**Kick-off: autonomous zero-turn ride-on mower**

Our buyer is an integrator that sets up mowing for campuses and parks, one customer site at a time. Its staff can't cover the grass they have contracts for. They want a battery-electric zero-turn mower that an operator drives once to teach a route, and that then repeats it alone. They map each site, swap sensors and service machines in the field. Volume is 20 a year.

**Work**
- Cut at least 1.35 m wide, at heights from 45 mm or lower to 120 mm or higher. Discharge to the rear.
- Carry a 120 kg operator on slopes up to 15°. Reach 14 km/h ridden and 8 km/h alone.
- Repeat a route within 100 mm, and stop for people and obstacles on any side.
- Mow for three hours in ordinary dry grass. The depots' chargers give 48 V and 70 A; allow 8 hours for a full charge.

**Size and mass**
- Fit a trailer bay 2.7 m long and 1.8 m wide.
- No higher than 2.1 m, and able to go under a 1.5 m door.
- No more than 750 kg unladen. Two people must be able to push a dead machine.

**Loads**
- 1,200 N on the seat, 1,200 N on the floor under the feet, 300 N on a drive control.
- Low branches push with up to 200 N on whatever stands out above.

**Safety and surroundings**
- ISO 5395 for the mower, ISO 21299 for rollover protection.
- Blade tips no faster than 96.5 m/s. Blades at rest within 5 s of a stop, given on board or by radio.
- Rain, dust, wet clippings, and air up to 40 °C.

**Cost** matters as it does for any mid-priced commercial machine. Tooling has to pay back over very few units.

We are a small specialist vehicle builder with the usual metalworking, plastics and assembly shops. Foundries, moulders, heat treaters, finishers and electronics houses are within reach.

The designer's answer:

**What the grass and the slope ask**

I budget 625 kg for the machine. Sheet and castings tend to grow, so I size the drives for 665 kg plus a 120 kg operator, which weighs 7.7 kN. On 15° that pulls back with 2.0 kN. Rolling on turf, taken as 0.08 of the weight, adds 0.6 kN. On two 610 mm wheels this makes 395 Nm each.

The blades set the layout. Two blades for the minimum 1.35 m, overlapping by 38 mm, would each be 694 mm long. To keep 11 mm between their tips they need 258 mm of stagger, so they sweep 952 mm fore and aft. Three 533 mm blades, 495 mm apart with the centre one 225 mm ahead, cut 1,523 mm and sweep only 758 mm. I take three. At 3,200 rpm their tips run at 89 m/s.

One large motor with belts would have to follow a deck that moves 95 mm, and its belts would run in clippings. Instead each blade has its own 3 kW, 9 Nm motor standing on the deck, and only a cable flexes.

The blades are 5 mm boron steel, for which the parts list has C45, with the trailing corner of each tip bent up to lift the grass. They are bent soft at 15 mm inside radius, then quenched and tempered. Half a blade pulls with just under 10 kN; across the 198 mm² beside the hole that is about 50 MPa.

**Driving and carrying**

A direct wheel motor is tempting. My 13 Nm motor has a rotor 74 mm in diameter and 72 mm long, and torque goes with diameter squared times length. For 385 Nm I would need about 230 × 220 mm, which with a stator round it no longer fits inside the rim, 270 mm at its narrowest. So I put the 13 Nm motor behind a bought 31:1 planetary hub: 385 Nm rated and 740 Nm peak at the wheel, within the hub's 800 Nm. A 20 Nm spring-applied brake on the motor holds 620 Nm at the wheel; the slope asks for 304 Nm. A dial in the hub frees the wheel for pushing.

Each drive sits on a trailing arm pivoted 290 mm ahead of the axle. The damper's 30 mm each way gives the wheel about 40 mm in all. I estimate 3 kN on a rear wheel. It stands 223 mm outside the pivot sleeve, and the damper takes a little of that moment back, which leaves 0.6 kNm in the 40 mm stub shaft, or about 97 MPa. Three times that in a bump is 290 MPa, so the shaft is 42CrMo4. It turns in greased nylon bushes at about 5 MPa.

In front, two casters swivel on pairs of 30205 taper bearings. A spacer between the cones keeps the lock nut from overloading them. The wheel can trail up to 117 mm beyond the 273 mm arm, so a 3 kN shock puts about 61 MPa in its 50 × 80 × 4 box section.

The frame is two 5 mm S355 side plates with a folded 3 mm tub between them. A tube ladder would need separate battery boxes and a bracket for every pivot. Here the tub is the battery floor, and one laser cut places the holes for the arm pivots, seat, inverter tray and bumper. Four 48 V, 100 Ah modules give 19.2 kWh: two low in the tail, two under the seat.

**Lifting the deck level**

Four actuators would have to be kept in step. I use one, turning two cross shafts joined by tie bars, with a crank at each corner. The deck weighs about 95 kg, or 932 N. The cranks' lever is at most 1.78 times the actuator's, so it pulls 1.7 kN of its 4 kN. A stroke of 56 mm takes the cut from 133 to 38 mm. Each corner hangs on an M12 bolt that levels it and can slide up through its trunnion when the deck rides a bump.

Clippings leave through a 560 mm wide tunnel that opens toward the gap between the drive wheels, under rubber flaps. The skirts reach 6 mm below the blades.

**Seeing, stopping and keeping dry**

Four lidars and four radars look round the machine, with a camera behind. Two satellite antennas, 496 mm apart on the roll bar, give position and heading. Each lidar, radar and camera is held by its own two screws, so the integrator can change one in the field.

The stop button and the radio receiver work through a two-channel safety relay, with no processor between. The inverters first brake on the live pack: 0.031 kg m² × 335 rad/s / 9 Nm = 1.2 s for a blade, and I allow 1.3 s with the relay's delay. Only 3 s later does the contactor open.

The five inverters stand over heat sinks in an air duct that opens into the battery bay. If half the fan's 4 m³/min gets through, it carries 40 W/K, so an estimated 600 W of loss warms the air by 15 K. On a 40 °C day it passes the batteries at 55 °C, which their maker has to allow. The electronics housing closes on foam tape, and its cables rise from below to membrane grommets, so water drips off.

**Making twenty**

No injection mould or press tool pays back on 20 sets. Plates are laser cut and folded, tubes sawn or bent, and the frame is welded in a jig and powder coated. The fenders, housing and sensor covers are vacuum formed from ASA, which asks for draft and generous radii. The motor housings are sand cast in A356, fins included, and only their seats and faces are turned. The fan duct, snout wall and hatch hinges are printed in nylon. Hubs, motor windings, brakes, dampers, seat, wheels and all electronics but the controller board are bought.

Assembly starts with the coated frame: bumper, batteries and inverter tray, then drive arms, casters and lift. The deck is built aside, hung, and levelled at its four bolts. Floor, seat, roll bar, housing, levers, sensors, fenders and rear wheels follow. The traction motors' power leads join the arms 110 mm behind the pivots, where they move little. For service the main fuse pulls out through the rear cover without tools.

**Check against the brief**

- Cut: met, 1,523 mm wide, 38 to 133 mm high, discharged to the rear.
- Bay: met. Length is 2.24 m with the casters swung forward, and 2.39 m with the roll bar folded too. Width is 1.58 m over the roller screws, and 1.60 m with the casters turned sideways.
- Height: met, 1.854 m, and about 1.32 m with the roll bar folded.
- Mass: met at 625 kg budgeted; 665 kg would still pass. To be weighed.
- Pushing: the hubs freewheel; about 0.5 kN on turf, to be tested with two people.
- Slope: 395 Nm is just over the 385 Nm rating and well inside the peak. Short climbs are covered. Long ones are missed at 665 kg: they need a stronger motor, or a machine of at most 645 kg. Heat on them, grip on wet grass and tipping are to be tested.
- Speed: 140 wheel rpm would give 16 km/h, but 14 km/h already asks 3,780 rpm of the motor, whose 3.5 kW and 13 Nm meet at 2,570. Its top speed on 48 V has to be confirmed. 8 km/h alone is met, at 2,160 rpm.
- Route accuracy and obstacle stops: to be tested on site.
- Energy: three hours allows an average of 5.8 kW from nine tenths of the pack; to be tested. Charging: met, 400 Ah / 70 A = 5.7 h.
- Seat: met. Slid forward, it puts about 125 MPa in a 270 mm wide strip of its 4 mm plate, which yields at 355 MPa.
- Drive control: 300 N gives about 190 MPa beside the lap bar's fold bolt, and some 210 MPa with twist. The bar, also S355, holds. Its stop takes 2.6 kN, and the side plate behind that is to be tested.
- Floor: the 3 mm sheet spans 500 mm between the rails. Taken as a strip 400 mm wide it sees 250 MPa, below the 355 MPa yield, but gives about 17 mm. I chose it for its low mass, but the sag stays open: the sheet needs a rib below, unless the buyer agrees to a springy floor; to be tested.
- Branches: the arm under each antenna plate holds, at 47 of 235 MPa. The antennas themselves, the beacon and the housing's stand are to be tested.
- Blade tips: met, 89 of 96.5 m/s. Blade stop: met by calculation, 1.3 of 5 s, from the button or by radio.
- ISO 5395, ISO 21299, rain, dust and 40 °C air: to be tested.
- Cost: not costed; the parts list has to be priced before release. No part needs a hard mould.

One more point is open: at the greatest cutting height the deck can float only about 25 mm of the hangers' 43 mm before the flap screws reach the arm pivots. It needs a stop that catches it first, which isn't in the model yet.

design.py (build123d, millimetres) builds the pieces and their assembly, and ends with product, the parts list, where each made piece names the folder of its shop programs. Its other words: bodies: what moves as one, the first standing still; joins: how the copies of a body hold; joints: a tree, each at 0 in the pose drawn; stops: copies that meet at the end of a range; loops: pins that close a linkage; couples: gears, screws, belts and cables; rolls: how it runs on the floor; springs: their two ends; cables: drawn only; order: each copy with the way it comes from, and how far; show: about six seconds of the product at work; along: threaded on before the wire is fixed; carries: the load of its use; yearly: how many are made in a year; spec: the ratings, loads, sizes and flows of such a product; drives: what moves each axis; tools: tool points with their payload. Part 1 of 6:

FILE: design.py
"""Autonomous zero-turn ride-on mower: 48 V, three 533 mm blades, rear discharge.

x runs forward, y to the left, z up; the origin is on the ground under the rear axle.
Sizes along y are those of the left side. Outlines list corners as (x, y) or (x, y, radius).
"""

import functools
import math
from contextlib import contextmanager

from build123d import *


LEFT, RIGHT = 1, -1
SIDES = (LEFT, RIGHT)
SIDE_NAME = {LEFT: "left", RIGHT: "right"}

# Metric fasteners: coarse pitch, clearance hole, width across flats, bolt head and nut heights
PITCH = {3: 0.5, 4: 0.7, 5: 0.8, 6: 1, 8: 1.25, 10: 1.5, 12: 1.75, 16: 2, 20: 2.5}
CLEAR = {3: 3.4, 4: 4.5, 5: 5.5, 6: 6.6, 8: 9, 10: 11, 12: 13, 16: 17}
FLATS = {6: 10, 8: 13, 10: 16, 12: 18, 16: 24, 20: 30}
BOLT_HEAD = {6: 4, 8: 5.3, 10: 6.4, 12: 7.5, 16: 10}
CAP_HEAD = {3: 5.5, 4: 7, 5: 8.5, 6: 10, 8: 13, 10: 16}
BUTTON_HEAD = {3: (5.7, 1.65), 4: (7.6, 2.2), 5: (9.5, 2.75), 6: (10.5, 3.3), 8: (14, 4.4)}
NUT_HEIGHT = {6: (5.2, 7), 8: (6.8, 9.2), 10: (8.4, 11.4), 12: (10.8, 14.4), 20: (18, 24)}
SEALING_WASHER, WASHER_SQUEEZE = {5: (5.2, 11, 1.6), 6: (6.2, 13, 1.6)}, 0.2
WASHER = {6: (6.4, 12, 1.6), 8: (8.4, 16, 1.6), 10: (10.5, 20, 2), 12: (13, 24, 2.5), 16: (17, 30, 3), 20: (21, 37, 3)}
BEARING = {"6203": (17, 40, 12, 24.4), "6204": (20, 47, 14, 28.6), "6205": (25, 52, 15, 33.6), "30205": (25, 52, 16.25, 38)}
CONE_WIDTH, CUP_WIDTH, END_FLOAT = 15, 13, 0.1  # the rings of a 30205, to ISO 355
CLINCH = {4: (5.4, 7.9, 2), 5: (6.4, 8.7, 2), 6: (8.7, 11, 4)}  # self-clinching nuts: hole, body, height
RIVET_NUT_D, RIVET_NUT_THREAD = 9, (-5, -14)  # M6
PIVOT_D, PIVOT_HOLE, PIVOT_FLOAT, PIVOT_THREAD, LINK_SHOULDER = 16, 16.5, 0.25, 18, 12  # ISO 7379 shoulder screws, 16 x M12
BOSS_D, BOSS_LENGTH, LONG_BOSS_LENGTH = 30, 25, 35
FIT, JOURNAL_FIT, ROTOR_FIT, BUSH_FIT, SOFT_FIT = 0.02, 0.012, 0.05, 0.08, 0.4  # interference of bearing seats, k5 journals, rotors, bushes and caps, and rubber
HOT_FIT, SHRINK_FIT, NYLON_FIT, NYLON_PLAY = 0.028, 0.1, 0.1, 0.2  # in aluminium, N7 seats for the motors' bearings (C3 clearance) and stator seats; a nylon bush's oversize, and its play
SLIP = 0.5  # a side, between a folded piece and the coated frame
WAVE_T, SET_SCREW, STATOR_DIMPLE = 2, (6, 12), 3  # a motor's wave washer as fitted, and the set screw that keys its stator
GLANDS = {20: (14, 24, 30, 2), 25: (17, 29, 36, 3)}  # by thread: largest cable, width across flats, spot face and its depth

# Wheels
AXLE_Z, WHEEL_Y, TYRE_HALF, RIM_R, RIM_HALF = 305, 531, 152, 152, 130  # 24 x 12-12
TREAD_BLOCKS, TREAD_DEPTH, TYRE_CROWN = 52, 6, 28
STUD_CIRCLE, STUDS, STUD_START, RIM_DISC_Y, RIM_DISC_T = 220, 5, 59, 540, 5
CASTER_R, CASTER_HALF, CASTER_RIM_R, CASTER_HUB_HALF = 165, 82, 76, 60  # 13 x 6.5-6

# Frame
FRAME_Y, SIDE_T = 300, 5
SIDE_Y = FRAME_Y + SIDE_T
TUB_T, REAR_X, FLOOR_Z, RISER_X, MID_FLOOR_Z, HEEL_X, SEAT_Z = 3, -552, 304, -108, 436, 454, 722  # floors
KNEE_Z, TAIL_X, TRAY_Z, TAIL_HALF = 440, -516, 590, 283
RAIL, RAIL_WALL, RAIL_Z = 50, 4, 450
RAIL_Y, DECKING_Z = FRAME_Y - RAIL / 2, RAIL_Z + RAIL / 2
BEAM, BEAM_WALL, BEAM_X, BEAM_HALF = 80, 4, 1225, 375
BEAM_Z = DECKING_Z - BEAM / 2
SIDE_PLATE = [(-537, KNEE_Z), (-537, 650, 6), (-300, 648, 60), (-252, 690, 40), (-186, 806, 20), (-50, 810, 15), (-25, SEAT_Z, 15), (560, SEAT_Z, 20),
              (672, 478, 10), (672, 425, 10), (480, 425, 30), (360, 255, 30), (220, 255, 30), (180, 296, 20), (102, 296, 8), (102, 422, 95),
              (-102, 422, 95), (-102, 296, 8), (-500, 296, 12)]
BUMPER_T, BUMPER_R = 4, 14
BUMPER_Y, FLANGE_Y = SIDE_Y + SLIP + BUMPER_T, FRAME_Y - SLIP  # outside the bumper's flanks, and outside the flanges of tray and seat plate
BUMPER_TOP, TAIL_SLOPE, BUMPER_APRON = 650, math.degrees(math.atan2(TAIL_X - REAR_X, KNEE_Z - FLOOR_Z)), 148
BUMPER_SIDE_BOLTS = [(-525, 638), (-525, 458), (-488, 332), (-320, 458)]
BUMPER_BOLT_Y, BUMPER_BOLT_Z, BUMPER_BOLT_DROP = 168, 458, 116
TRAY_T, TRAY_FRONT_X, TRAY_SCREWS = 4, -180, [(-283, 565), (-200, 565)]
SEAT_T, SEAT_TILT, SEAT_SCREWS = 4, 8, [(0, 692), (190, 692), (380, 692)]
SEAT_RUNNER, SEAT_TRAVEL, SEAT_RAIL = (155, 320), (-50, 75), (60, 440, 32, 20)  # the rails: their ends, width and height
ARMREST_AT, ARMREST_Y, ARMREST_T, ARMREST_LIFT = (70, 990), 280, 16, 105
SEAT_BOLTS = [(x, s * 150) for x in (90, 410) for s in SIDES]
FOOT_T, TOE_X, TOE_ANGLE, TOE_FRONT_X, FOOT_SCREWS_X = 3, 1040, 36, 1200, (520, 980)
TOE_TOP_Z = DECKING_Z + (TOE_FRONT_X - TOE_X) * math.tan(math.radians(TOE_ANGLE))
TOE_BRACKET, TOE_SCREWS = (50, 165), [(85, 272), (147, 200)]  # up the toe board, and out from its middle

# Casters
SWIVEL_X, SWIVEL_Y, TRAIL = 1430, 552, 85
CASTER_TUBE_D, CASTER_TUBE_Z, CASTER_TUBE_LENGTH = 66, 386, 106
CASTER_SEAL, LOWER_CONE_Z, UPPER_CUP_Z, CASTER_NIPPLE_Z = (36, 52, 7), 9, 58, 42  # up from the tube's lower end
STEM_THREAD, STEM_RELIEF, STEM_RELIEF_D = 26, 5, 16.4
ARM_ROOT_Y, ARM_W = 335, 50
ARM_ANGLE = math.degrees(math.atan2(SWIVEL_Y - ARM_ROOT_Y, SWIVEL_X - BEAM_X - BEAM / 2))
ARM_REACH = math.hypot(SWIVEL_Y - ARM_ROOT_Y, SWIVEL_X - BEAM_X - BEAM / 2)
ARM_SAWN = 21.5  # from the swivel to the arm's sawn end
FORK_HEAD_Z, FORK_HEAD_T, FORK_HEAD_BACK, FORK_SKIRT, FORK_HALF, FORK_ARM_T = 372, 10, -44, 22, 92, 8
TORSION_X, TORSION_SIZE, TORSION_SCREW_Y, TORSION_TAP, TORSION_SQUARE, FORK_TRAVEL = 66, 50, 55, 12, 20, 11
LARGE_WASHER = (10.5, 30, 2.5)  # ISO 7093 M10
STEM_COLLAR = CASTER_TUBE_Z + LOWER_CONE_Z - FORK_HEAD_Z - FORK_HEAD_T
TORSION_Z = FORK_HEAD_Z - TORSION_SIZE / 2

# Rear suspension
ARM_PIVOT_X, ARM_PLATE_Y, ARM_PLATE_T, ARM_TUBE = 290, 318, 12, (80, 40, 4)
ARM_TUBE_X = (98, 335)
SLEEVE_D, SLEEVE_BORE, SLEEVE_Y, STUB_D, BUSH_FLANGE = 60, 46, (164, 308), 40, 4
CROSS_Z = AXLE_Z + SLEEVE_D / 2 + RAIL / 2
DAMPER_PAD = [(-50, -55, 8), (50, -55, 8), (50, 55, 8), (-16, 55, 8), (-16, 18, 4), (-50, 18, 8)]
DAMPER_LOW, DAMPER_TOP, DAMPER_EYE, DAMPER_STROKE = (-140, AXLE_Z), (-160, 530), 20, 30
DAMPER_LENGTH = math.dist(DAMPER_LOW, DAMPER_TOP)
DAMPER_SEATS = (36, DAMPER_LENGTH - 36)

# Traction motor and planetary hub, along the axle from the arm plate
MOTOR_D, MOTOR_FLANGE_D, MOTOR_FLANGE_T, MOTOR_PILOT_D, MOTOR_BOLT_CIRCLE = 140, 180, 12, 90, 160
STATOR_D, STATOR_Z, MOTOR_BACK, SHIELD_T, SHIELD_SCREW_CIRCLE, MOTOR_GLAND_Z = 120, (-96, -24), -132, 12, 130, -113
ROTOR_D, ROTOR_BORE, FRONT_BEARING_Z, BACK_BEARING_Z, MOTOR_SHOULDER_R = 74, 30, -16, -139, 56
BRAKE_Z, BRAKE_T, BRAKE_SCREW_CIRCLE, BRAKE_COVER_T = MOTOR_BACK - SHIELD_T, 30, 80, 5
BRAKE_COVER_END, BRAKE_HOLE, BRAKE_HOLE_D = BRAKE_Z - BRAKE_T - 20, (30, 0), 14
SHAFT_FLATS = [(8, 4, 40), (6, -172, -148)]  # distance from the axis, from, to
HUB_RATIO, OUTPUT_STAGE_RATIO = 31, 5
HUB_SPIGOT_D, MOTOR_GLAND, BLADE_GLAND = 110, 25, 20

# Deck, drawn at its greatest cutting height
CUT_Z, BLADE_LENGTH, BLADE_WIDTH, BLADE_T = 133, 533, 64, 5
BLADE_EDGE, BLADE_BEVEL, BLADE_LAND, BLADE_HOLE = 130, 30, 0.5, 24.3
SAIL, SAIL_ANGLE, SAIL_R, SAIL_K = (150, 44), 30, 15, 0.43  # the trailing corner that is bent up, along and across the blade; the bend and its neutral layer
SAIL_ALLOWANCE = math.radians(SAIL_ANGLE) * (SAIL_R + SAIL_K * BLADE_T)
BLADE_TIP = math.sqrt(BLADE_LENGTH ** 2 - BLADE_WIDTH ** 2) / 2
BLADES = {"left": (680, 495), "centre": (905, 0), "right": (680, -495)}
DECK_Z, DECK_T, SKIRT_Z, DECK_HALF = 277, 4, 127, 772
CREASE_X, DECK_REAR_X, DECK_SLOPE = 570, 352, 22
DECK_CORNER_X, DECK_NOSE, SKIRT_END_ANGLE = 985, (1195, 140), 152
SKIRT_R = DECK_HALF - BLADES["left"][1]
RUB_BAR = (20, 4)
BAFFLE_R, BAFFLE_T, BAFFLE_HEIGHT, BAFFLE_ARC = 276, 3, 135, 96
DOUBLER_D, DOUBLER_T, BELL_HOLE_D = 220, 8, 168
ROLLER_X, ROLLER_Z, ROLLER_D, ROLLER_WIDTH, ROLLER_STEP = 1052, 145, 80, 50, 26
STEP_PAD_AT, STEP_PAD_SIZE, STEP_PAD_T, STEP_PAD_TURN = (940, 622), (104, 176), 8, 18
CHUTE_X, CHUTE_HALF, CHUTE_T, CHUTE_LIP = (320, 495), 283, 3, 40  # the discharge tunnel ahead of the drive wheels
CHUTE_Z = DECK_Z - DECK_T - (CREASE_X - CHUTE_X[1]) * math.tan(math.radians(DECK_SLOPE))
FLAP_Y, FLAP_T, FLAP_LENGTH, STRIP, STRIP_SCREW = 136, 5, 140, (260, 24, 3), 110
APRON_Y, APRON_HALF, APRON_Z, APRON_DROP = 460, 148, 160, 50

# Blade motor, from the top of the doubler
FIN_D, FIN_COUNT, FLUTE_D, FLUTE_CIRCLE, FLUTE_Z, FIN_TOP, BLADE_MOTOR_TOP = 142, 30, 8, 139, 21, 78, 94  # the fins' diameter at the gland; a flute's at its round lower end
CAST_DRAFT, CAST_R, CAST_ROOF_Z, CAST_BOSS_R, STATOR_SHOULDER_R = 1.5, 4, 86, 30, 51
BLADE_FLANGE_D, BLADE_FLANGE_T, BLADE_BOLT_CIRCLE, BELL_SCREW_CIRCLE = 204, 12, 186, 154
BLADE_STATOR_D, BLADE_STATOR_Z, BLADE_ROTOR_D, BLADE_ROTOR_BORE, BLADE_GLAND_Z = 110, (6, 48), 68, 24, 59
BELL_FLANGE_T, LOWER_BEARING_Z, UPPER_BEARING_Z, SEAL_Z = 10, -95, 74, -106
SPINDLE_END = CUT_Z + BLADE_T - DECK_Z - DOUBLER_T

# Deck lift
LIFT_X, LIFT_Z, LIFT_SHAFT_D = {"front": 1106, "rear": 721}, 390, 30
LINK_T, LUG_T, CRANK_Y = 10, 12, 312
LIFT_ARM, TIE_ARM, PUSH_ARM = (-125, 42), (24, 66), (-28, -69)  # pins on the shaft, (x, z)
LUG_RISE, BLOCK, BLOCK_BOLT_X, BLOCK_SLEEVE_D, PAD_T, STRAP_T = 30, (84, 64, 25), 29, 14, 10, 6
BLOCK_Y = CRANK_Y - 0.5 - BLOCK[1] / 2
HANGER_Y, HANGER_RISE, HANGER, HANGER_THREAD, HANGER_BOLT = 336, 38, (30, 20, 53), 32, 100  # the hanger: its section, and its top above its pin
TRUNNION_D, TRUNNION_FLAT, TRUNNION_ENDS, TRUNNION_THREAD, TRUNNION_WASHER, CRANK_EYE = 30, 10, (-11.7, 11), 11, (6.4, 25, 1.5), 16  # its body's ends, from the hanger's bolt
DECK_LUG, DECK_LUG_T, DECK_LUG_GAP, DECK_LUG_HOLE = (60, 25), 8, 21, 12.3
CLEVIS_PIN, CLIP_HOLE, CLIP_WIRE, PIN_FLAG = (12, 44, 38.5), 3.2, 2.5, (24, 4)  # the pin: diameter, length from its flag, and to its cross hole
TIE_T, TIE_TUBE, TIE_TUBE_X, TIE_SPACER, TIE_DROP, TIE_HALF, TIE_KNEES = 4, (40, 20, 2), (790, 945), (25, 29.8), 54, 22, (84, 32)  # the knees: from the front pin, and from the rear one
TIE_WIDTH = 30  # its pivots' shoulder
DRAG_Y, DRAG_DECK, DRAG_FRAME, ROD_END_WIDTH, DRAG_BODY = 200, (930, DECK_Z + LUG_RISE), (BEAM_X, BEAM_Z - BEAM / 2 - LUG_RISE), 16, 180
DRAG_LENGTH, ROD_END_LENGTH = math.dist(DRAG_DECK, DRAG_FRAME), 80
ACTUATOR_BASE, ACTUATOR_EYE, LIFT_STROKE = (375, 345), 20, 56  # the stroke lowers the cut by 95, to 38
ACTUATOR_TIP = (LIFT_X["rear"] + PUSH_ARM[0], LIFT_Z + PUSH_ARM[1])
ACTUATOR_LENGTH = math.dist(ACTUATOR_BASE, ACTUATOR_TIP)

# Lap bars
LEVER_PIVOT, LEVER_RAKE, LEVER_SWING, LEVER_FOLD = (462, 660), 14, 20, 45
LEVER_D, LEVER_WALL, LEVER_R, LEVER_TAIL, FOLD_Z, REST_Z = 25, 3, 70, 62, 115, 141
SLOT_R, SLOT_WIDTH, EAR_T, EAR_GAP = 52, 17.4, 8, LEVER_D + 0.6
LEVER_PLATE_Y = SIDE_Y + BOSS_LENGTH
LEVER_GAP = BOLT_HEAD[10]
LEVER_Y = LEVER_PLATE_Y + LINK_T + LEVER_GAP + LEVER_D / 2
FOLD_STOP_Z = FOLD_Z - (LEVER_GAP + LEVER_D / 2 * (1 - 1 / math.cos(math.radians(LEVER_FOLD)))) / math.tan(math.radians(LEVER_FOLD))
LEVER_PATH = [(0, 0, -LEVER_TAIL), (0, 0, 148), (0, -104, 342), (0, 8 - LEVER_Y, 342)]  # from the fold bolt
LEVER_SENSOR_AT, GATE, GATE_T, PARK_Z, PARK_GAP, PARK_SWITCH = (-36, 0), (42, 34, 58, 90), 20, 78, 0.5, 42  # the gate: half its width, its foot, its notch's floor and its top
CENTRING_EYE, CENTRING_ANCHOR, CENTRING_SEATS, CENTRING_STROKE = (0, -100), (-270, -100), (54, 150), 36
CENTRING_LENGTH = math.dist(CENTRING_EYE, CENTRING_ANCHOR)
GATE_NOTCH = LEVER_D / 2 + 1.2

# Roll bar
POST, POST_WALL, POST_X, POST_Y, POST_Z = 50, 3, -98, 360, (615, 1275)
POST_BOLTS_Z, HINGE_Z, LOCK_R, LOCK_D, LOCK_HOLE, HOOP_FOLD = (640, 775), 1245, 50, 12, 12.2, 110
POST_BOLT, POST_BUSH_D, HINGE_BUSH_D, STAY_BUSH_D = 16, 25, 20, 14  # the bushes are welded through the posts, so that the bolts can be tightened
POST_TIE_X, POST_TIE_Z, GUSSET_Y = -88, 777, 230  # the tube and the gussets that brace the posts' feet
HOOP_LEAN, HOOP_R, HOOP_FOOT, HOOP_TOP = 12, 120, 48, 592
HOOP_PATH = [(0, -POST_Y, HOOP_FOOT), (0, -POST_Y, HOOP_TOP), (0, POST_Y, HOOP_TOP), (0, POST_Y, HOOP_FOOT)]
HOOP, CHEEK_T, BRIDGE_R, BRIDGE_LENGTH, BRIDGE_T = 50.8, 5, 75, 60, 8  # the hoop is of 2 inch tube, so that its cheeks clear the posts
CHEEK_GAP = (HOOP - POST) / 2
HOOP_PAD, HOOP_PAD_SQUEEZE, BRIDGE_STUD = (25, 8), 1, 38
TIE, TIES_Z = (5, 1.2), (150, 335, 465)  # cable ties, up the hoop's legs
ANTENNA_X, ANTENNA_Y, ANTENNA_Z, ANTENNA_PLATE_D, ANTENNA_PLATE_T = -55, 248, 1826, 150, 4
ANTENNA_ARM, ANTENNA_ARM_X, ANTENNA_ARM_Y = (25, 15, 2), -120, 218

# Electronics housing and its stand
SKIN, DRAFT = 3, 3  # wall and draft of the formed covers
BACK_X, BACK_T, BACK_HALF, BACK_TOP = -283, 3, 298, 1154
HOUSING_SCREWS = [(s * 279, z) for s in SIDES for z in (908, 1069)]
TAPE_T, TAPE_WIDTH, HOUSING_GAP = 2.5, 26, WASHER[6][2]
STAY_D, STAY_WALL, STAY_R, STAY_Z, STAY_FOOT_T, STAY_BOLT_Z = 20, 2, 40, (842, 1122), 5, 15
STAY_Y, STAY_END_X = BACK_HALF + STAY_D / 2, POST_X - POST / 2 - STAY_FOOT_T
LOWER_STAY_PATH = [(BACK_X + BACK_T, 0, 790), (-245, 0, 790), (-198, 0, STAY_Z[0]), (STAY_END_X, 0, STAY_Z[0])]
STRUT_D, STRUT_X = 16, -158
LIDAR, LIDAR_SCREW = (54, 56, 60), 15
BEACON_AT, WHIP_AT, LAMP_AT = (-244, -252), (-258, 230), (352, 790)
CHIN_FACE_X, SNOUT_LEAN, SNOUT_HALF, POCKET_X, POCKET_HALF = -440, 6, 80, -396, (45, 57)  # the pocket's floor, and its half width there and at the mouth
SENSOR_BACK_X, REAR_LIDAR_Z, CAMERA_Z, CAMERA, CHIN_SCREW_Z, BACK_FOOT_Z = -366, 768, 818, (64, 26, 52, 10), 870, 758
SENSOR_WINDOWS = [(LIDAR[0], LIDAR[1], 5, REAR_LIDAR_Z), (CAMERA[0], CAMERA[1], CAMERA[3], CAMERA_Z)]  # width, height, corner radius, height of the middle
WINDOW_GAP = 1.5
TONGUE_HALF, TONGUE_Z = 116, 734  # of the back plate, before the snout
BOARD, BOARD_AT, STANDOFF = (190, 100, 1.6), (-135, 1058), 10
BOARD_HOLES = [(x, s * 45) for x in (-90, 0, 90) for s in SIDES]
PLUG_ROWS = {41: ("left lever", "right lever", "height", "seat", "left park", "right park", "mode", "blades", "computer", "inverters"),
             -41: ("left front lamp", "right front lamp", "left rear lamp", "right rear lamp", "beacon", "status", "contactor", "relay", "key", "supply")}
PLUGS = {name: (17 * (k - 4.5) + math.copysign(2, k - 4.5), y) for y, row in PLUG_ROWS.items() for k, name in enumerate(row)}
LOOM_X, LOOM_Y, LOOM_Z, LOOM_HOLE_D, SEAT_HOLE_D = -135, 200, 955, 56, 64
SIDE_HOLE, SIDE_HOLE_D, RADAR_HOLE, RADAR_HOLE_D = (-36, 635), 56, (-426, 540), 16  # for cables
# Boxed electronics: length, width, height, screw
UNITS = {"Computer": (190, 120, 70, 5), "GNSS receiver": (80, 56, 28, 4), "Modem": (76, 56, 26, 4), "Network switch": (80, 78, 32, 4), "Inertial sensor": (44, 44, 24, 4),
         "Safety relay": (80, 56, 40, 4), "Stop receiver": (80, 56, 28, 4),
         "Inverter": (126, 90, 52, 5), "Contactor box": (200, 120, 58, 5), "Converter": (140, 100, 44, 5), "Radar": (76, 76, 20, 4), "Lever sensor": (30, 24, 20, 4)}
SOCKETS = {"Computer": [(x, y) for y in (-30, 30) for x in (-54, -18, 18, 54)] + [(0, 0)], "GNSS receiver": [(-18, 0), (18, 0)], "Modem": [(-18, 0), (18, 0)], "Inertial sensor": [(0, 0)],
           "Safety relay": [(-24, 0), (0, 0), (24, 0)], "Stop receiver": [(-18, 0), (18, 0)], "Network switch": [(x, y) for y in (-25, 0, 25) for x in (-24, 0, 24)],
           "Inverter": [(-47, 0), (-10, -22), (-10, 22), (40, 0)],
           "Contactor box": [*[(26 * k, -32) for k in range(-3, 4)], *[(26 * k - 13, 18) for k in range(-2, 4)]], "Converter": [(x, y) for y in (-24, 24) for x in (-30, 0, 30)]}
EAR, SOCKET_DEPTH, MOTOR_PLUG_Z = 14, 8, 26
HOUSING_UNITS = [("Computer", 120, 1055), ("GNSS receiver", 88, 885), ("GNSS receiver", -88, 885), ("Modem", 204, 885), ("Network switch", 0, 951), ("Inertial sensor", -200, 885),
                 ("Safety relay", -112, 955), ("Stop receiver", 112, 955)]
INVERTERS = [(-265, 96 * k) for k in range(-2, 3)]
TRAY_UNITS = [("Contactor box", -432, -121, 90), ("Converter", -432, 48, 0)]
SINK, SINK_BASE, SINK_FIN, SINK_PITCH, SINK_RIB = (154, 90, 19.5), 3.5, 1.5, 5, 9  # under each inverter
PAN_X, PAN_HALF, PAN_DEPTH, PAN_T = (-445, -188), 240, 20, 2
FAN, FAN_AT, FAN_SCREWS, FAN_BORE = (92, 38), (-392, 146), 82.5, 86
VENTS, VENT = [(-45, s * y) for s in SIDES for y in range(132, 222, 22)], (80, 12)  # in the floor between the batteries
SERVICE_X, SERVICE_Y, SERVICE_Z, SERVICE_PINS, SERVICE_PIN_D = -486, -118, 661, 70, 18
MODULE, MODULE_BOLTS, MODULE_PLUG = (370, 250, 255), (260, 160), (10, 213)
MODULES = [(x, s * 130, z + TUB_T, turn) for x, z, turn in ((-310, FLOOR_Z, 0), (215, MID_FLOOR_Z, 180)) for s in SIDES]
FLOOR_HOLES, FLOOR_HOLE_D = [(-45, 70), (-45, -70)], 76

# Rear cover
COVER_FRONT_X, COVER_BACK_X, COVER_HALF, COVER_TOP, COVER_TILT = -182, -549, 286, 712, 10
COVER_SCREWS = [(x, s * 274) for x in (-470, -230) for s in SIDES]

# Fenders
FENDER_Y, FENDER_TOP, FENDER_FOOT_Z, FENDER_SIDE_Y, LIP_Y, FENDER_R, NOSE_DRAFT = 388, 810, 398, 546, 574, 24, 4
SHOULDER_X, SHOULDER_FALL, SHOULDER_CORNER = 130, 7, [(250, 546, 790), (352, 545, 748), (448, 494, 770)]
PEDESTAL_X, PEDESTAL_Y, PEDESTAL_Z, PEDESTAL_RAMPS = (36, 412), 516, 824, (22, 42)  # the rise that carries the console
FENDER_NOSE = [(500, 766), (545, 716), (595, 636), (650, 480), (665, FENDER_FOOT_Z)]
ARCH = [(-165, 657), (150, 628, 330), (335, 490, 300), (378, FENDER_FOOT_Z)]
LIP_HEIGHT, FLARE_RUN = 46, 1.0
HATCH_FACET = [(336, 544, 752), (522, 554, 474), (585, 494, 630)]
HATCH = [(22, 14, 3), (338, 14, 3), (354, 66, 12), (240, 116, 60), (118, 118, 30), (70, 86, 30)]  # on its facet: down the crease, and forward
HATCH_T, HATCH_WELL, HATCH_GAP, WELL_LIP_R, WELL_SLOPES = 6, 9, 1.7, 5, (30, 16, 8, 8, 8, 8)  # the well's walls lean back, so that they leave the tool
HATCH_SOCKET, HATCH_CATCH, SOCKET_D, SOCKET_SCREW = (180, 68), (104, 64), 40, 32
HATCH_PULL, HATCH_PULL_BEVEL, HATCH_PULL_AT, HATCH_PULL_TURN = (26, 58, 10), 60, (60, 63), -32
HINGE_X, HINGE_BLOCK, HINGE_SCREWS, HINGE_SCREW_Y, HINGE_PIN_D, HINGE_HOLE_DEPTH = (34, 330), (24, 14), (6, 15), 6.5, 2.5, 12
STRIKER, CATCH_MAGNET, HATCH_SEAL = (20, 2), (15, 3), (44, 52, 4)
SHELF_T, SHELF_X, SHELF_TOP_HALF, SHELF_EDGE_Y = 3, (-30, 410), 136, 424
FENDER_SCREWS = [(x, 16) for x in (72, 190, 308)]  # on the pedestal, from its inner edge
CONSOLE, CONSOLE_T, SWITCH_HOLE = [(52, 28, 8), (372, 28, 8), (372, 116, 12), (62, 116, 12)], 3, 22.5
SWITCHES, STATUS_LAMP_AT = {"Mode knob": (204, 86), "Key switch": (248, 88), "Blade switch": (290, 72), "Stop button": (328, 96)}, (-90, 54)
HEIGHT_DIAL, HEIGHT_STEPS = (336, 64), 16  # on the left fender
FENDER_STAY_AT, FENDER_STAY_T = (100, 26), 4  # down the nose and out from the inner edge

# Sensor pods
POD_AT, POD_TURN, POD_X, POD_HALF, POD_Z = (1268, 386), 54, (-78, 150), 73, (572, 708)  # length and width at the cover's rim
POD_LOBE_X, POD_LOBE, POD_WINDOW = 40, 24, (66, 80, 5, 652)  # the window: width, height, corner radius, height of the middle
CORNER_T, STAND_T, SHELF_Z, POD_SCREWS, POD_HOLE_X, POD_HOLE_D = 5, 4, 602, [(-30, 584), (104, 584)], -22, 30
GUARD_D, GUARD_WALL, GUARD_R, GUARD_PAD_T, GUARD_BOLTS = 20, 2, 40, 8, [(40, 504), (40, 544)]
GUARD_Y = POD_HALF - SKIN + GUARD_PAD_T + GUARD_D / 2
POD_GUARD_PATH = [(0, s * (GUARD_Y - (z - POD_Z[0]) * math.tan(math.radians(DRAFT))), z) for s, z in ((RIGHT, 486), (RIGHT, 738), (LEFT, 738), (LEFT, 486))]
GUARD_WING_PATH = [(0, GUARD_Y + GUARD_D / 2, 652), (0, GUARD_Y + 92, 652), (0, GUARD_Y + 92, 512), (0, GUARD_Y + GUARD_D / 2, 512)]
NOSE_GUARD_PATH = [(0, -108, 0), (80, -108, 0), (80, -108, 218), (80, 108, 218), (80, 108, 0), (0, 108, 0)]
POD_LIDAR_AT, POD_LIDAR_Y, POD_RADAR_X, TAB_T = (36, 660), 64, 110, 4
NOSE_POD_X, NOSE_POD_HALF, NOSE_POD_TOP, NOSE_LIDAR_Z, NOSE_SCREW = (1157, 1314), 59, 664, 622, (1222, 615)
NOSE_LIDAR_X, NOSE_WINDOW = 1245, 58
POD_LAMP_AT = (96, -40, 550)
RADAR_BOX_X, RADAR_BOX_Z, RADAR_CORNER_Y, RADAR_SKEW, RADAR_FACE, RADAR_CHAMFER, RADAR_TOP_FALL = (-542, -366), (506, 658), 354, 27, 128, 25, 5
RADAR_NOTCH_X, RADAR_NOTCH_Z, RADAR_NOTCH_Y = (-510, -422), 628, 340  # the rear notch clears a bolt of the bumper
RADAR_Z, RADAR_ROOT_X, RADAR_SEAT, RADAR_SCREW_Y, RADAR_BRACKET_T = 572, -516, 78, 330, 3


# ---------------------------------------------------------------- sketches and features

def polar(length, degrees, start=(0, 0)):
    return start[0] + length * math.cos(math.radians(degrees)), start[1] + length * math.sin(math.radians(degrees))


def circle_of(diameter, count, start=0):
    return [polar(diameter / 2, start + 360 * k / count) for k in range(count)]


def corners_of(length, width, centre=(0, 0)):
    return [(centre[0] + i * length / 2, centre[1] + j * width / 2) for i in SIDES for j in SIDES]


def slant(start, end):
    return math.degrees(math.atan2(end[1] - start[1], end[0] - start[0]))


def tan(degrees):
    return math.tan(math.radians(degrees))


def rounded_wire(points, radii, closed):
    """Straight runs between the points, with an arc at each point that has a radius."""
    points, edges, ends = [Vector(p) for p in points], [], []
    for k, (p, r) in enumerate(zip(points, radii)):
        if r:
            a, b = (points[k - 1] - p).normalized(), (points[(k + 1) % len(points)] - p).normalized()
            half = math.acos(a.dot(b)) / 2
            ends.append((p + a * (r / math.tan(half)), p + (a + b).normalized() * (r / math.sin(half) - r), p + b * (r / math.tan(half))))
        else:
            ends.append((p,))
    for k, end in enumerate(ends):
        if len(end) == 3:
            edges.append(Edge.make_three_point_arc(*end))
        following = ends[(k + 1) % len(ends)][0]
        if (closed or k < len(ends) - 1) and (following - end[-1]).length > 1e-6:
            edges.append(Edge.make_line(end[-1], following))
    return Wire(edges)


def outline(points, plane=Plane.XY):
    """A face on the plane through corners (x, y) or (x, y, radius)."""
    if sum(a[0] * b[1] - a[1] * b[0] for a, b in zip(points, [*points[1:], points[0]])) < 0:
        points = points[::-1]
    return plane * Face(rounded_wire([p[:2] for p in points], [p[2] if len(p) > 2 else 0 for p in points], True))


def oblong(x0, y0, x1, y1, r=0, plane=Plane.XY):
    return outline([(x0, y0, r), (x1, y0, r), (x1, y1, r), (x0, y1, r)], plane)


def strip(path, t, r, plane=Plane.XY):
    """The section of bent sheet. The path is one face, the metal lies to its left, and r (or a corner's own) is the inside radius."""
    ways = [(Vector(b[:2]) - Vector(a[:2])).normalized() for a, b in zip(path, path[1:])]
    near, far = [], []
    for p, before, after in zip(path, [ways[0], *ways], [*ways, ways[-1]]):
        turn, inside = before.cross(after).Z, p[2] if len(p) > 2 else r
        shift = Vector(-before.Y - after.Y, before.X + after.X) * (t / (1 + before.dot(after)))
        radii = (0, 0) if abs(turn) < 1e-9 else (inside + t, inside) if turn > 0 else (inside, inside + t)
        near.append((p[0], p[1], radii[0]))
        far.append((p[0] + shift.X, p[1] + shift.Y, radii[1]))
    return outline(near + far[::-1], plane)


def box_section(w, h, wall, plane=Plane.XY):
    return oblong(-w / 2, -h / 2, w / 2, h / 2, 2 * wall, plane) - oblong(wall - w / 2, wall - h / 2, w / 2 - wall, h / 2 - wall, wall, plane)


def ring(d, bore=0, plane=Plane.XY):
    return plane * Face(Wire.make_circle(d / 2), [Wire.make_circle(bore / 2)] if bore else None)


def hexagon(flats, plane=Plane.XY):
    return outline(circle_of(flats / math.cos(math.pi / 6), 6), plane)


def keyed(width, height, at, plane):
    """The outline of a plug: one corner is cut off."""
    (x, y), w, h = at, width / 2, height / 2
    return outline([(x - w, y - h), (x + w, y - h), (x + w, y + h - 4), (x + w - 4, y + h), (x - w, y + h)], plane)


def half_section(points):
    """The outline (r, z) of a round piece, to revolve about z."""
    return outline(points, Plane.XZ)


def centre_line(path, r):
    return rounded_wire(path, [0, *[r] * (len(path) - 2), 0], False)


def square_to(path):
    """The plane across the start of a tube."""
    return Plane(path[0], z_dir=Vector(path[1]) - Vector(path[0]))


def holes(d, points, plane=Plane.XY, depth=None):
    """Holes into the plane of the piece in hand, right through unless a depth is given."""
    with Locations(*[plane.location * Pos(*p) for p in points]):
        Hole(d / 2, depth or 2000)


def blind_taps(d, depth, points, plane=Plane.XY):
    """Tapped holes, drilled three pitches deeper."""
    core, floor = round(d - PITCH[d] + 0.01, 1) / 2, -depth - 3 * PITCH[d]
    tool = Solid.revolve(half_section([(0, 0), (d / 2, 0), (d / 2, -depth), (core, -depth), (core, floor), (0, floor - core * tan(31))]), 360, Axis.Z)
    add([plane.location * Pos(*p) * tool for p in points], mode=Mode.SUBTRACT)


def block(x0, x1, y0, y1, z0, z1):
    return Solid.make_box(abs(x1 - x0), abs(y1 - y0), abs(z1 - z0), Plane((min(x0, x1), min(y0, y1), min(z0, z1))))


def within(solid, facets, inset=0):
    """What lies behind each facet (a point and an outward normal), by inset."""
    for point, normal in facets:
        solid = solid.split(Plane(Vector(point) - Vector(normal).normalized() * inset, z_dir=normal), Keep.BOTTOM)
    return solid


def blended(facets, r, wall=0):
    """The body that the facets enclose with all edges blended by r; with a wall, the room inside it."""
    core = within(block(-2000, 2000, -2000, 2000, -2000, 2000), facets, r)
    return core.offset_3d([], r - wall, kind=Kind.ARC)


def recessed(body, recesses, r):
    """The body less the recesses, their lips rounded by r."""
    cut = (body - recesses).solid()
    return cut.fillet(r, new_edges(body, *recesses, combined=cut))


def merged(body, rise, r):
    """The two as one, the valley between them rounded by r."""
    both = (body + rise).solid()
    return both.fillet(r, new_edges(body, rise, combined=both))


def crate(x0, x1, y0, y1, z0, z1):
    return [((x0, 0, 0), (-1, 0, 0)), ((x1, 0, 0), (1, 0, 0)), ((0, y0, 0), (0, -1, 0)), ((0, y1, 0), (0, 1, 0)), ((0, 0, z0), (0, 0, -1)), ((0, 0, z1), (0, 0, 1))]


def both_sides(*facets):
    return [((p[0], s * p[1], p[2]), (n[0], s * n[1], n[2])) for p, n in facets for s in SIDES]


def across(y):
    """The plane at y on which outlines are (x, z); it looks to the right."""
    return Plane.XZ.offset(-y)


# ---------------------------------------------------------------- standard parts

def shank(d, length):
    return half_section([(0, 0), (d / 2, 0), (d / 2, 0.6 - length), (d / 2 - 0.6, -length), (0, -length)])


def hex_blank(flats, height):
    with BuildPart() as part:
        extrude(hexagon(flats), height)
        r, rise = flats / 2, flats * 0.062
        revolve(half_section([(0, 0), (r, 0), (r * 1.16, rise), (r * 1.16, height - rise), (r, height), (0, height)]), Axis.Z, mode=Mode.INTERSECT)
    return part.part


def make_bolt(d, length):
    with BuildPart() as part:
        add(hex_blank(FLATS[d], BOLT_HEAD[d]))
        revolve(shank(d, length), Axis.Z)
    return part.part


def make_cap_screw(d, length):
    with BuildPart() as part:
        extrude(ring(CAP_HEAD[d]), d)
        revolve(shank(d, length), Axis.Z)
        extrude(hexagon(0.8 * d, Plane.XY.offset(d)), -0.55 * d, mode=Mode.SUBTRACT)
    return part.part


def make_button_screw(d, length):
    head, height = BUTTON_HEAD[d]
    with BuildPart() as part:
        revolve(half_section([(0, 0), (head / 2, 0), (head / 2, 0.15 * height), (0.43 * head, 0.5 * height), (0.2 * head, height), (0, height)]), Axis.Z)
        revolve(shank(d, length), Axis.Z)
        extrude(hexagon(0.6 * d, Plane.XY.offset(height)), -0.6 * height, mode=Mode.SUBTRACT)
    return part.part


def make_shoulder_screw(d, length):
    with BuildPart() as part:
        revolve(half_section([(0, 11), (11, 11), (12, 10), (12, 0), (d / 2, 0), (d / 2, -length - PIVOT_FLOAT), (0, -length - PIVOT_FLOAT)]), Axis.Z)
        revolve(shank(12, length + PIVOT_FLOAT + PIVOT_THREAD), Axis.Z)
        extrude(hexagon(8, Plane.XY.offset(11)), -6, mode=Mode.SUBTRACT)
    return part.part


def make_lock_nut(d):
    hexagon_height, height = NUT_HEIGHT[d]
    with BuildPart() as part:
        add(hex_blank(FLATS[d], hexagon_height))
        revolve(half_section([(0, hexagon_height), (0.47 * FLATS[d], hexagon_height), (0.4 * FLATS[d], height), (0, height)]), Axis.Z)
        Hole(d / 2)
    return part.part


def make_nut(d, flats, height):
    with BuildPart() as part:
        add(hex_blank(flats, height))
        Hole(d / 2)
    return part.part


def make_ring(bore, outside, height):
    with BuildPart() as part:
        extrude(ring(outside, bore), height)
    return part.part


def make_clinch_nut(d):
    hole, body, height = CLINCH[d]
    with BuildPart() as part:
        extrude(ring(body, d), height)
        extrude(ring(hole, d), -0.9)
    return part.part


def make_insert():
    with BuildPart() as part:
        extrude(ring(4, 3), -5)
    return part.part


def make_rivet_nut():
    """Flush in its hole; without its rim and its bulge"""
    r, (start, end) = RIVET_NUT_D / 2, RIVET_NUT_THREAD
    with BuildPart() as part:
        revolve(half_section([(3.5, 0), (r, 0), (r, end), (3, end), (3, start), (3.5, start)]), Axis.Z)
    return part.part


def make_wave_washer():
    """A plain ring of its fitted height"""
    return make_ring(40, 46, WAVE_T)


def ball_row(number, play=0):
    """The balls as one ring, and no tapered rollers"""
    bore, outside, width, _ = BEARING[number]
    return [Solid.make_torus((bore + outside) / 4, 0.14 * (outside - bore) + play, Plane.XY.offset(width / 2))] if number.startswith("6") else []


def make_inner_ring(number):
    bore, _, width, parting = BEARING[number]
    with BuildPart() as part:
        add([make_ring(bore, parting, CONE_WIDTH if number == "30205" else width), *ball_row(number)])
    return part.part


def make_outer_ring(number):
    _, outside, width, parting = BEARING[number]
    with BuildPart() as part:
        extrude(ring(outside, parting + 0.6, Plane.XY.offset(width)), -CUP_WIDTH if number == "30205" else -width)
        for raceway in ball_row(number, 0.04):
            add(raceway, mode=Mode.SUBTRACT)
    return part.part


def make_gland(thread):
    bore, flats, _, _ = GLANDS[thread]
    with BuildPart() as part:
        extrude(hexagon(flats), 5)
        revolve(half_section([(0, -7), (thread / 2, -7), (thread / 2, 8), (flats / 2, 8), (flats / 2, 20, 4), (0, 20)]), Axis.Z)
        Hole(bore / 2)
    return part.part


def make_grease_nipple():
    with BuildPart() as part:
        extrude(hexagon(7), 3)
        revolve(half_section([(0, -5.5), (3, -5.5), (3, 3), (2.2, 5), (3.25, 7), (2, 10), (0, 10)]), Axis.Z)
    return part.part


def make_set_screw(d, length):
    with BuildPart() as part:
        revolve(shank(d, length), Axis.Z)
        extrude(hexagon(d / 2), -0.6 * d, mode=Mode.SUBTRACT)
    return part.part


def make_grommet(hole, sheet):
    r, lip = hole / 2, hole / 2 + 3
    with BuildPart() as part:
        revolve(half_section([(r - 3, -2), (lip, -2), (lip, 0), (r, 0), (r, sheet), (lip, sheet), (lip, sheet + 2), (r - 3, sheet + 2)]), Axis.Z)
    return part.part


def make_cable_bush(hole, bore, sheet):
    """Pushed into its hole from above."""
    r = hole / 2 + SOFT_FIT / 2
    with BuildPart() as part:
        revolve(half_section([(bore / 2, 2), (r + 3, 2), (r + 3, 0), (r, 0), (r, -sheet - 1), (r - 1, -sheet - 3), (bore / 2, -sheet - 3)]), Axis.Z)
    return part.part


def make_plug(d, wall):
    """Closes the end of a tube that lies under z = 0."""
    r = d / 2 - wall + SOFT_FIT / 2
    with BuildPart() as part:
        revolve(half_section([(0, 1.5), (d / 2 - 1, 1.5, 1), (d / 2 - 1, 0), (r, 0), (r, -9), (r - 1, -10), (r - 2, -10), (r - 2, 0), (0, 0)]), Axis.Z)
    return part.part


def ear_holes(unit, centre=(0, 0), turn=0):
    return [polar(s * (UNITS[unit][0] + EAR) / 2, turn, centre) for s in SIDES]


def make_unit(unit):
    """A sealed case on a base with two screw ears, with its keyed sockets; the larger ones have cooling ribs."""
    length, width, height, screw = UNITS[unit]
    with BuildPart() as part:
        extrude(oblong(-length / 2 - EAR, -min(width, 40) / 2, length / 2 + EAR, min(width, 40) / 2, 5), 3)
        extrude(oblong(-length / 2, -width / 2, length / 2, width / 2, 5), height)
        holes(CLEAR[screw], ear_holes(unit))
        if length > 120:
            add([block(-length / 2, length / 2, s * (width / 2 - 6), s * width / 2, z, z + 5) for z in range(8, height - 8, 10) for s in SIDES], mode=Mode.SUBTRACT)
        for at in SOCKETS.get(unit, []):
            extrude(keyed(20, 22, at, Plane.XY.offset(height)), -SOCKET_DEPTH, mode=Mode.SUBTRACT)
        if unit == "Contactor box":
            y, z = TRAY_UNITS[0][1] - SERVICE_X, SERVICE_Z - TRAY_Z
            middle = SERVICE_Y - TRAY_UNITS[0][2]
            extrude(oblong(middle - 50, y - 22, middle + 50, y, 4), z + 14)
            holes(SERVICE_PIN_D + 0.1, [(middle + s * SERVICE_PINS / 2, -z) for s in SIDES], Plane((0, y, 0), x_dir=(1, 0, 0), z_dir=(0, 1, 0)), 18)
        if unit == "Inverter":
            extrude(keyed(34, 22, (0, MOTOR_PLUG_Z), Plane.YZ.offset(length / 2)), -SOCKET_DEPTH, mode=Mode.SUBTRACT)
    return part.part


# ---------------------------------------------------------------- formed covers

def fender_top(side=LEFT, z=PEDESTAL_Z):
    """The plane of the pedestal's top, or of the lower top behind it, at its inner edge; its y runs outward on the left, inward on the right."""
    return Plane((0, side * FENDER_Y, z), x_dir=(1, 0, 0), z_dir=(0, side * tan(DRAFT), 1))


def fender_nose(k, side=LEFT):
    """The plane of a panel of the nose, at its upper inner corner; its x runs down the panel."""
    (x0, z0), (x1, z1) = FENDER_NOSE[k:k + 2]
    down = Vector(x1 - x0, 0, z1 - z0).normalized()
    return Plane((x0, side * FENDER_Y, z0), x_dir=down, z_dir=(-down.Z, side * tan(NOSE_DRAFT), down.X))


def facet_through(corners, side):
    a, b, c = (Vector(x, side * y, z) for x, y, z in corners)
    return Plane(a, x_dir=b - a, z_dir=(b - a).cross(c - a) * -side)


def hatch_facet(side=RIGHT):
    """The plane of the chamfer between the side and the nose; its x runs down the crease, its y forward on the right."""
    return facet_through(HATCH_FACET, side)


def hatch_well(wall):
    """What the right fender gives way for its hatch to lie flush; the floor is at the well's depth."""
    facet, corners = hatch_facet(), [p[:2] for p in HATCH]
    facets = [((0, 0, -HATCH_WELL), (0, 0, -1)), ((0, 0, 12), (0, 0, 1))]
    for k, (a, b) in enumerate(zip(corners, [*corners[1:], corners[0]])):
        out = Vector(*polar(1, slant(a, b) - 90))
        lean = WELL_SLOPES[k]
        normal = out * math.cos(math.radians(lean)) + Vector(0, 0, -math.sin(math.radians(lean)))
        facets.append((Vector(*a, -HATCH_T / 2) - out * HATCH_T / 2 + normal * (HATCH_T / 2 + HATCH_GAP), normal))
    return facet * blended(facets, 3, -wall)


def arch_face(grow, y):
    """The wheel opening, grown all round."""
    start, end = polar(200, slant(ARCH[1], ARCH[0]), ARCH[0]), polar(120, slant(ARCH[2], ARCH[3]), ARCH[3])
    face = outline([start, *ARCH[1:3], end, (start[0], end[1])])
    return across(y) * Face(face.outer_wire().offset_2d(grow, kind=Kind.INTERSECTION))

@functools.cache
def fender_blank(wall):
    """The left fender's shape before it is trimmed: its outside, or its inside at that wall."""
    rear, inner = (-1, tan(19), tan(10)), ((0, FENDER_Y - 60, 0), (0, -1, 0))
    planes = [fender_top(LEFT, FENDER_TOP), facet_through(SHOULDER_CORNER, LEFT), hatch_facet(LEFT), *[fender_nose(k) for k in range(len(FENDER_NOSE) - 1)]]
    body = blended([*[(p.origin, p.z_dir) for p in planes], ((SHOULDER_X, FENDER_Y, FENDER_TOP), (tan(SHOULDER_FALL), tan(DRAFT), 1)), ((0, FENDER_SIDE_Y, 715), (0, 1, tan(2))),
                    ((-196, FENDER_Y, FENDER_TOP), rear), inner, ((0, 0, FENDER_FOOT_Z - 50), (0, 0, -1))], FENDER_R, wall)
    (back, front), (up, down) = PEDESTAL_X, PEDESTAL_RAMPS
    pedestal = blended([(fender_top().origin, fender_top().z_dir), ((back, FENDER_Y, PEDESTAL_Z), (-tan(up), 2 * tan(DRAFT), 1)), ((front, FENDER_Y, PEDESTAL_Z), (tan(down), 0.25, 1)),
                        ((0, PEDESTAL_Y, PEDESTAL_Z), (0, 1, tan(6))), inner, ((0, 0, 700), (0, 0, -1)), ((back - 60, 0, 0), (-1, 0, 0)),
                        *[(p.offset(-12).origin, p.z_dir) for p in planes[2:4]]], 8, wall)
    grow, root = LIP_HEIGHT - wall * (math.hypot(1, FLARE_RUN) - FLARE_RUN), FENDER_SIDE_Y - 14
    with BuildPart() as flare:
        foot = arch_face(grow + (LIP_Y - wall - root) * FLARE_RUN, root)
        loft([foot, arch_face(grow, LIP_Y - wall)], ruled=True)
        fillet(flare.edges().group_by(Axis.Y)[-1], 14 - wall)
        extrude(foot, root - FENDER_Y + 30, dir=(0, -1, 0))
    tail = [((-234, FENDER_Y, 700), (-1, tan(19), 0)), ((-209, FENDER_Y, 736), (-1, tan(19), 0.8)), ((-100, LIP_Y, 700), (-tan(5), 1, 0))]
    body, pedestal = (solid.split(across(FENDER_Y - 40), Keep.BOTTOM) for solid in (body, pedestal))
    both = (body + pedestal).solid()
    both = both.fillet(5 + wall, [e for e in new_edges(body, pedestal, combined=both) if e.center().Y > FENDER_Y - 39])
    return (both + (flare.solid() & blended([*tail, *crate(-400, 900, 300, 700, FENDER_FOOT_Z - 60, 900)], 40, wall))).solid()


def fender_form(side, wall):
    return fender_blank(wall) if side == LEFT else recessed(fender_blank(wall).mirror(Plane.XZ), [hatch_well(wall)], WELL_LIP_R - wall)


def hinge_places():
    """Of the hatch's two hinge blocks on the well's floor, each at its upper end, under the axis."""
    return [Pos(x, HATCH[0][1] + HATCH_T / 2, -HATCH_WELL) for x in (HINGE_X[0], HINGE_X[1] - HINGE_BLOCK[0])]


def fender_holes(side):
    """Screw holes, and those of the switches, the charge socket and its hatch: (diameter, point, outward normal)."""
    top, nose, floor = fender_top(side), fender_nose(2, side), hatch_facet().offset(-HATCH_WELL)
    found = [(CLEAR[6], top, (x, side * y)) for x, y in FENDER_SCREWS] + [(CLEAR[6], nose, (FENDER_STAY_AT[0], side * FENDER_STAY_AT[1]))]
    if side == RIGHT:
        found += [(SWITCH_HOLE, top, (x, -y)) for x, y in SWITCHES.values()] + [(SWITCH_HOLE, fender_top(side, FENDER_TOP), (STATUS_LAMP_AT[0], -STATUS_LAMP_AT[1]))]
        found += [(SOCKET_D, floor, HATCH_SOCKET), (CLEAR[5], floor, HATCH_CATCH), *[(CLEAR[5], floor, (HATCH_SOCKET[0] + s * SOCKET_SCREW, HATCH_SOCKET[1])) for s in SIDES]]
        found += [(CLEAR[3], floor, tuple((place * Pos(x, HINGE_SCREW_Y)).position)[:2]) for place in hinge_places() for x in HINGE_SCREWS]
    else:
        found.append((SWITCH_HOLE, top, HEIGHT_DIAL))
    return [(d, plane.from_local_coords(p), plane.z_dir) for d, plane, p in found]


def fender(side):
    with BuildPart() as part:
        add(fender_form(side, 0))
        add(fender_form(side, SKIN), mode=Mode.SUBTRACT)
        add(block(-400, 800, side * FENDER_Y, side * 700, FENDER_FOOT_Z, 900), mode=Mode.INTERSECT)
        extrude(outline([(-400, ARCH[0][1]), *ARCH, (ARCH[3][0], 300), (-400, 300)], Plane.XZ), 700, both=True, mode=Mode.SUBTRACT)
        for d, point, normal in fender_holes(side):
            holes(d, [(0, 0)], Plane(point + normal, z_dir=normal), SKIN + 3)
    return part.part


def make_left_fender():
    return fender(LEFT)


def make_right_fender():
    return fender(RIGHT)


@functools.cache
def housing_form(wall):
    """The electronics housing before it is trimmed: a chamfered case with screw channels, over a stepped chin whose snout has a deep pocket for the sensors."""
    draft, front = tan(3), ((BACK_X + 50, 0, 0), (1, 0, 0))
    case = blended([front, ((-498, 0, 0), (-1, 0, 0)), ((BACK_X, 0, 1142), (-draft, 0, 1)), ((BACK_X, 0, 832), (-draft, 0, -1)),
                    ((-498, 0, 1088), (-1, 0, 1)), ((-498, 0, 886), (-1, 0, -1)),
                    *both_sides(((BACK_X, 292, 0), (-draft, 1, 0)), ((-498, 256, 0), (-1, 1, 0)), ((BACK_X, 292, 1124), (-2 * draft, 1, 1)))], 14, wall)
    chin = blended([front, ((-418, 0, 0), (-1, 0, 0)), ((0, 0, 876), (0, 0, 1)), ((BACK_X, 0, 762), (-draft, 0, -1)),
                    *both_sides(((BACK_X, 284, 0), (-0.25, 1, 0)), ((-418, 170, 0), (-1, 1, 0)))], 12, wall)
    snout = blended([front, ((CHIN_FACE_X, 0, CAMERA_Z), (-1, 0, -tan(SNOUT_LEAN))), ((0, 0, 890), (0, 0, 1)), ((BACK_X, 0, 716), (-draft, 0, -1)),
                     *both_sides(((CHIN_FACE_X, SNOUT_HALF, 0), (-0.2, 1, 0)))], 10, wall)
    splay = (POCKET_HALF[1] - POCKET_HALF[0]) / (POCKET_X - CHIN_FACE_X)
    pocket = blended([*crate(CHIN_FACE_X - 30, POCKET_X, -100, 100, 680, 930), *both_sides(((POCKET_X, POCKET_HALF[0], 0), (splay, 1, 0)))], 5, -wall)
    channels = [blended([((BACK_X - SKIN, 0, 0), (1, 0, 0)), ((-560, 0, 0), (-1, 0, 0)), ((0, y + s * 50, 0), (0, s, 0)), ((BACK_X, y - s * 11, 0), (draft, -s, 0)),
                         *[((BACK_X, y - s * 11, z + k * 8), (1.3 * draft, -s * 0.7, k)) for k in SIDES]], 4, -wall) for y, z in HOUSING_SCREWS for s in [math.copysign(1, y)]]
    crown = blended([front, ((-440, 0, 0), (-1, 0, 1e-3)), ((BACK_X, 0, 1100), (0, 0, -1)), ((BACK_X, 0, 1147), (-draft, 0, 1)), ((-440, 0, 1132), (-1, 0, 1.6)),
                     *both_sides(((BACK_X, 130, 1147), (-0.1, 1, 1.6)), ((0, 170, 0), (0, 1, 0)))], 8, wall)
    body, snout, case, crown = (solid.split(Plane.YZ.offset(BACK_X + 12), Keep.BOTTOM) for solid in (chin, snout, case, crown))

    def joined(first, second, below):
        both = (first + second).solid()
        return both.fillet(3 + wall, [e for e in new_edges(first, second, combined=both) if e.center().X < BACK_X + 11 and e.center().Z < below])

    body = recessed(joined(body, snout, 860), [pocket], 6 - wall)
    return recessed(joined(body, case, 900), channels, 6 - wall) + crown


def sensor_windows(grow, plane):
    return [oblong(-width / 2 - grow, z - height / 2 - grow, width / 2 + grow, z + height / 2 + grow, r + grow, plane) for width, height, r, z in SENSOR_WINDOWS]


def make_housing():
    with BuildPart() as part:
        add(housing_form(0))
        add(housing_form(SKIN), mode=Mode.SUBTRACT)
        split(bisect_by=Plane.YZ.offset(BACK_X), keep=Keep.BOTTOM)
        extrude(sensor_windows(WINDOW_GAP, Plane.YZ.offset(POCKET_X - 1)), SKIN + 2, mode=Mode.SUBTRACT)
        holes(CLEAR[6], HOUSING_SCREWS, Plane.YZ.offset(BACK_X), SKIN)
    return part.part


def make_snout_wall():
    """Bonded into the snout's open front, low enough to pass under the lidar, with two drain holes."""
    with BuildPart() as part:
        add(block(BACK_X - SKIN, BACK_X, -TONGUE_HALF, TONGUE_HALF, COVER_TOP, TONGUE_Z + 4))
        add(housing_form(SKIN), mode=Mode.INTERSECT)
        holes(4, [(s * 90, 724) for s in SIDES], Plane.YZ)
    return part.part


def make_sensor_gasket():
    """Bonded behind the pocket's floor."""
    half = CAMERA[0] / 2 + 7
    with BuildPart() as part:
        extrude(oblong(-half, REAR_LIDAR_Z - LIDAR[1] / 2 - 7, half, CAMERA_Z + CAMERA[1] / 2 + 6, 8), 3)
        extrude(sensor_windows(-SOFT_FIT / 2, Plane.XY), 3, mode=Mode.SUBTRACT)
    return part.part


@functools.cache
def rear_cover_form(wall):
    """The rear cover before it is trimmed: a hood with a raised spine, side scoops and a hand hold, on a flat rim."""
    front, floor, slope = ((COVER_FRONT_X + 60, 0, 0), (1, 0, 0)), ((0, 0, TRAY_Z - 40), (0, 0, -1)), (-1, 0, 0.85)
    hood = blended([front, floor, ((0, 0, COVER_TOP - 10), (0, 0, 1)), ((-532, 0, TRAY_Z), (-1, 0, tan(4))), ((-466, 0, COVER_TOP - 10), slope),
                    *both_sides(((0, 261, TRAY_Z), (0, 1, tan(4))))], 20, wall)
    spine = blended([front, floor, ((0, 0, COVER_TOP), (0, 0, 1)), ((-541, 0, TRAY_Z), (-1, 0, tan(4))), ((-470, 0, COVER_TOP), slope),
                     *both_sides(((0, 208, COVER_TOP), (0, 1, 0.2)))], 14, wall)
    hold = blended([((-506, 0, 640), (1, 0, -0.3)), ((-506, 0, 644), (0.3, 0, -1)), ((-506, -55, 640), (0.7, 1, -0.3)), ((-506, -180, 640), (0.7, -1, -0.3)),
                    ((-600, 0, 0), (-1, 0, 0)), ((0, 0, 760), (0, 0, 1))], 5, -wall)
    scoops = [blended([((0, s * 240, 668), (0, -s, -0.15)), ((0, s * 240, 674), (0, -s * 0.8, -1)), ((-405, 0, 668), (-1, 0, -0.8)), ((-235, 0, 668), (1, 0, -0.8)),
                       ((0, s * 300, 0), (0, s, 0)), ((0, 0, 760), (0, 0, 1))], 5, -wall) for s in SIDES]
    return recessed(hood + spine, [hold, *scoops], 6 - wall) + block(COVER_BACK_X - 20, COVER_FRONT_X + 60, -COVER_HALF - 20, COVER_HALF + 20, TRAY_Z - 40, TRAY_Z + SKIN - wall)


def make_rear_cover():
    with BuildPart() as part:
        add(rear_cover_form(0))
        add(rear_cover_form(SKIN), mode=Mode.SUBTRACT)
        add(block(COVER_BACK_X, COVER_FRONT_X, -COVER_HALF, COVER_HALF, TRAY_Z, 800), mode=Mode.INTERSECT)
        holes(CLEAR[6], COVER_SCREWS)
        holes(FAN_BORE, [FAN_AT])  # the fan's intake
        holes(SERVICE_PIN_D + 2, [(SERVICE_Y + s * SERVICE_PINS / 2, SERVICE_Z) for s in SIDES], Plane.YZ.offset(SERVICE_X), 30)
    return part.part


# ---------------------------------------------------------------- sensor covers and charge hatch

def drafted(x0, x1, y0, y1, top, skirt=70):
    """The facets of a pod's cover, with those sizes at the height of the rim; the skirt below it is trimmed off."""
    rim, lean = POD_Z[0], tan(DRAFT)
    return [((x0, 0, rim), (-1, 0, lean)), ((x1, 0, rim), (1, 0, lean)), ((0, y0, rim), (0, -1, lean)), ((0, y1, rim), (0, 1, lean)), ((0, 0, top), (0, 0, 1)), ((0, 0, rim - skirt), (0, 0, -1))]


def leaning(side, half=POD_HALF - SKIN):
    """Tips what stands upright on that side of a pod, about the foot of its cover's inner wall, until it lies along that wall."""
    return Pos(0, side * half, POD_Z[0]) * Rot(side * DRAFT, 0, 0) * Pos(0, -side * half, -POD_Z[0])


def pod_flank(side, x, z, out=0):
    """A place that looks outward on a flank of the pod's stand, or so far off it."""
    return leaning(side) * Plane((x, side * (POD_HALF - SKIN + out), z), x_dir=(1, 0, 0), z_dir=(0, side, 0)).location


def pod_screws(side):
    """Flank, x and z of each; the lobe leaves room for only one on its side."""
    return [*[(side, *at) for at in POD_SCREWS], (-side, *POD_SCREWS[0])]


def pod_cover_form(side, wall):
    lobe = drafted(POD_LOBE_X, POD_X[1] - 8, *sorted((0, -side * (POD_HALF + POD_LOBE))), POD_Z[1] - 6, 40)
    shapes = blended(drafted(*POD_X, -POD_HALF, POD_HALF, POD_Z[1]), 14, wall), blended(lobe, 10, wall)
    return merged(*shapes, 4 + wall)


def pod_cover(side):
    """Open below; the radar looks through the outer end, the lidar through a window in the rearward side."""
    x, (width, height, r, z) = POD_LIDAR_AT[0], POD_WINDOW
    with BuildPart() as part:
        add(pod_cover_form(side, 0))
        add(pod_cover_form(side, SKIN), mode=Mode.SUBTRACT)
        split(bisect_by=Plane.XY.offset(POD_Z[0]))
        extrude(oblong(x - width / 2, z - height / 2, x + width / 2, z + height / 2, r, across(side * POD_HALF)), 12, both=True, mode=Mode.SUBTRACT)
        for screw in pod_screws(side):
            holes(CLEAR[6], [(0, 0)], Plane(pod_flank(*screw, SKIN)), SKIN + 1)
    return part.part


def make_left_pod_cover():
    return pod_cover(LEFT)


def make_right_pod_cover():
    return pod_cover(RIGHT)


def nose_cover_form(wall):
    return blended(drafted(*NOSE_POD_X, -NOSE_POD_HALF, NOSE_POD_HALF, NOSE_POD_TOP), 11, wall)
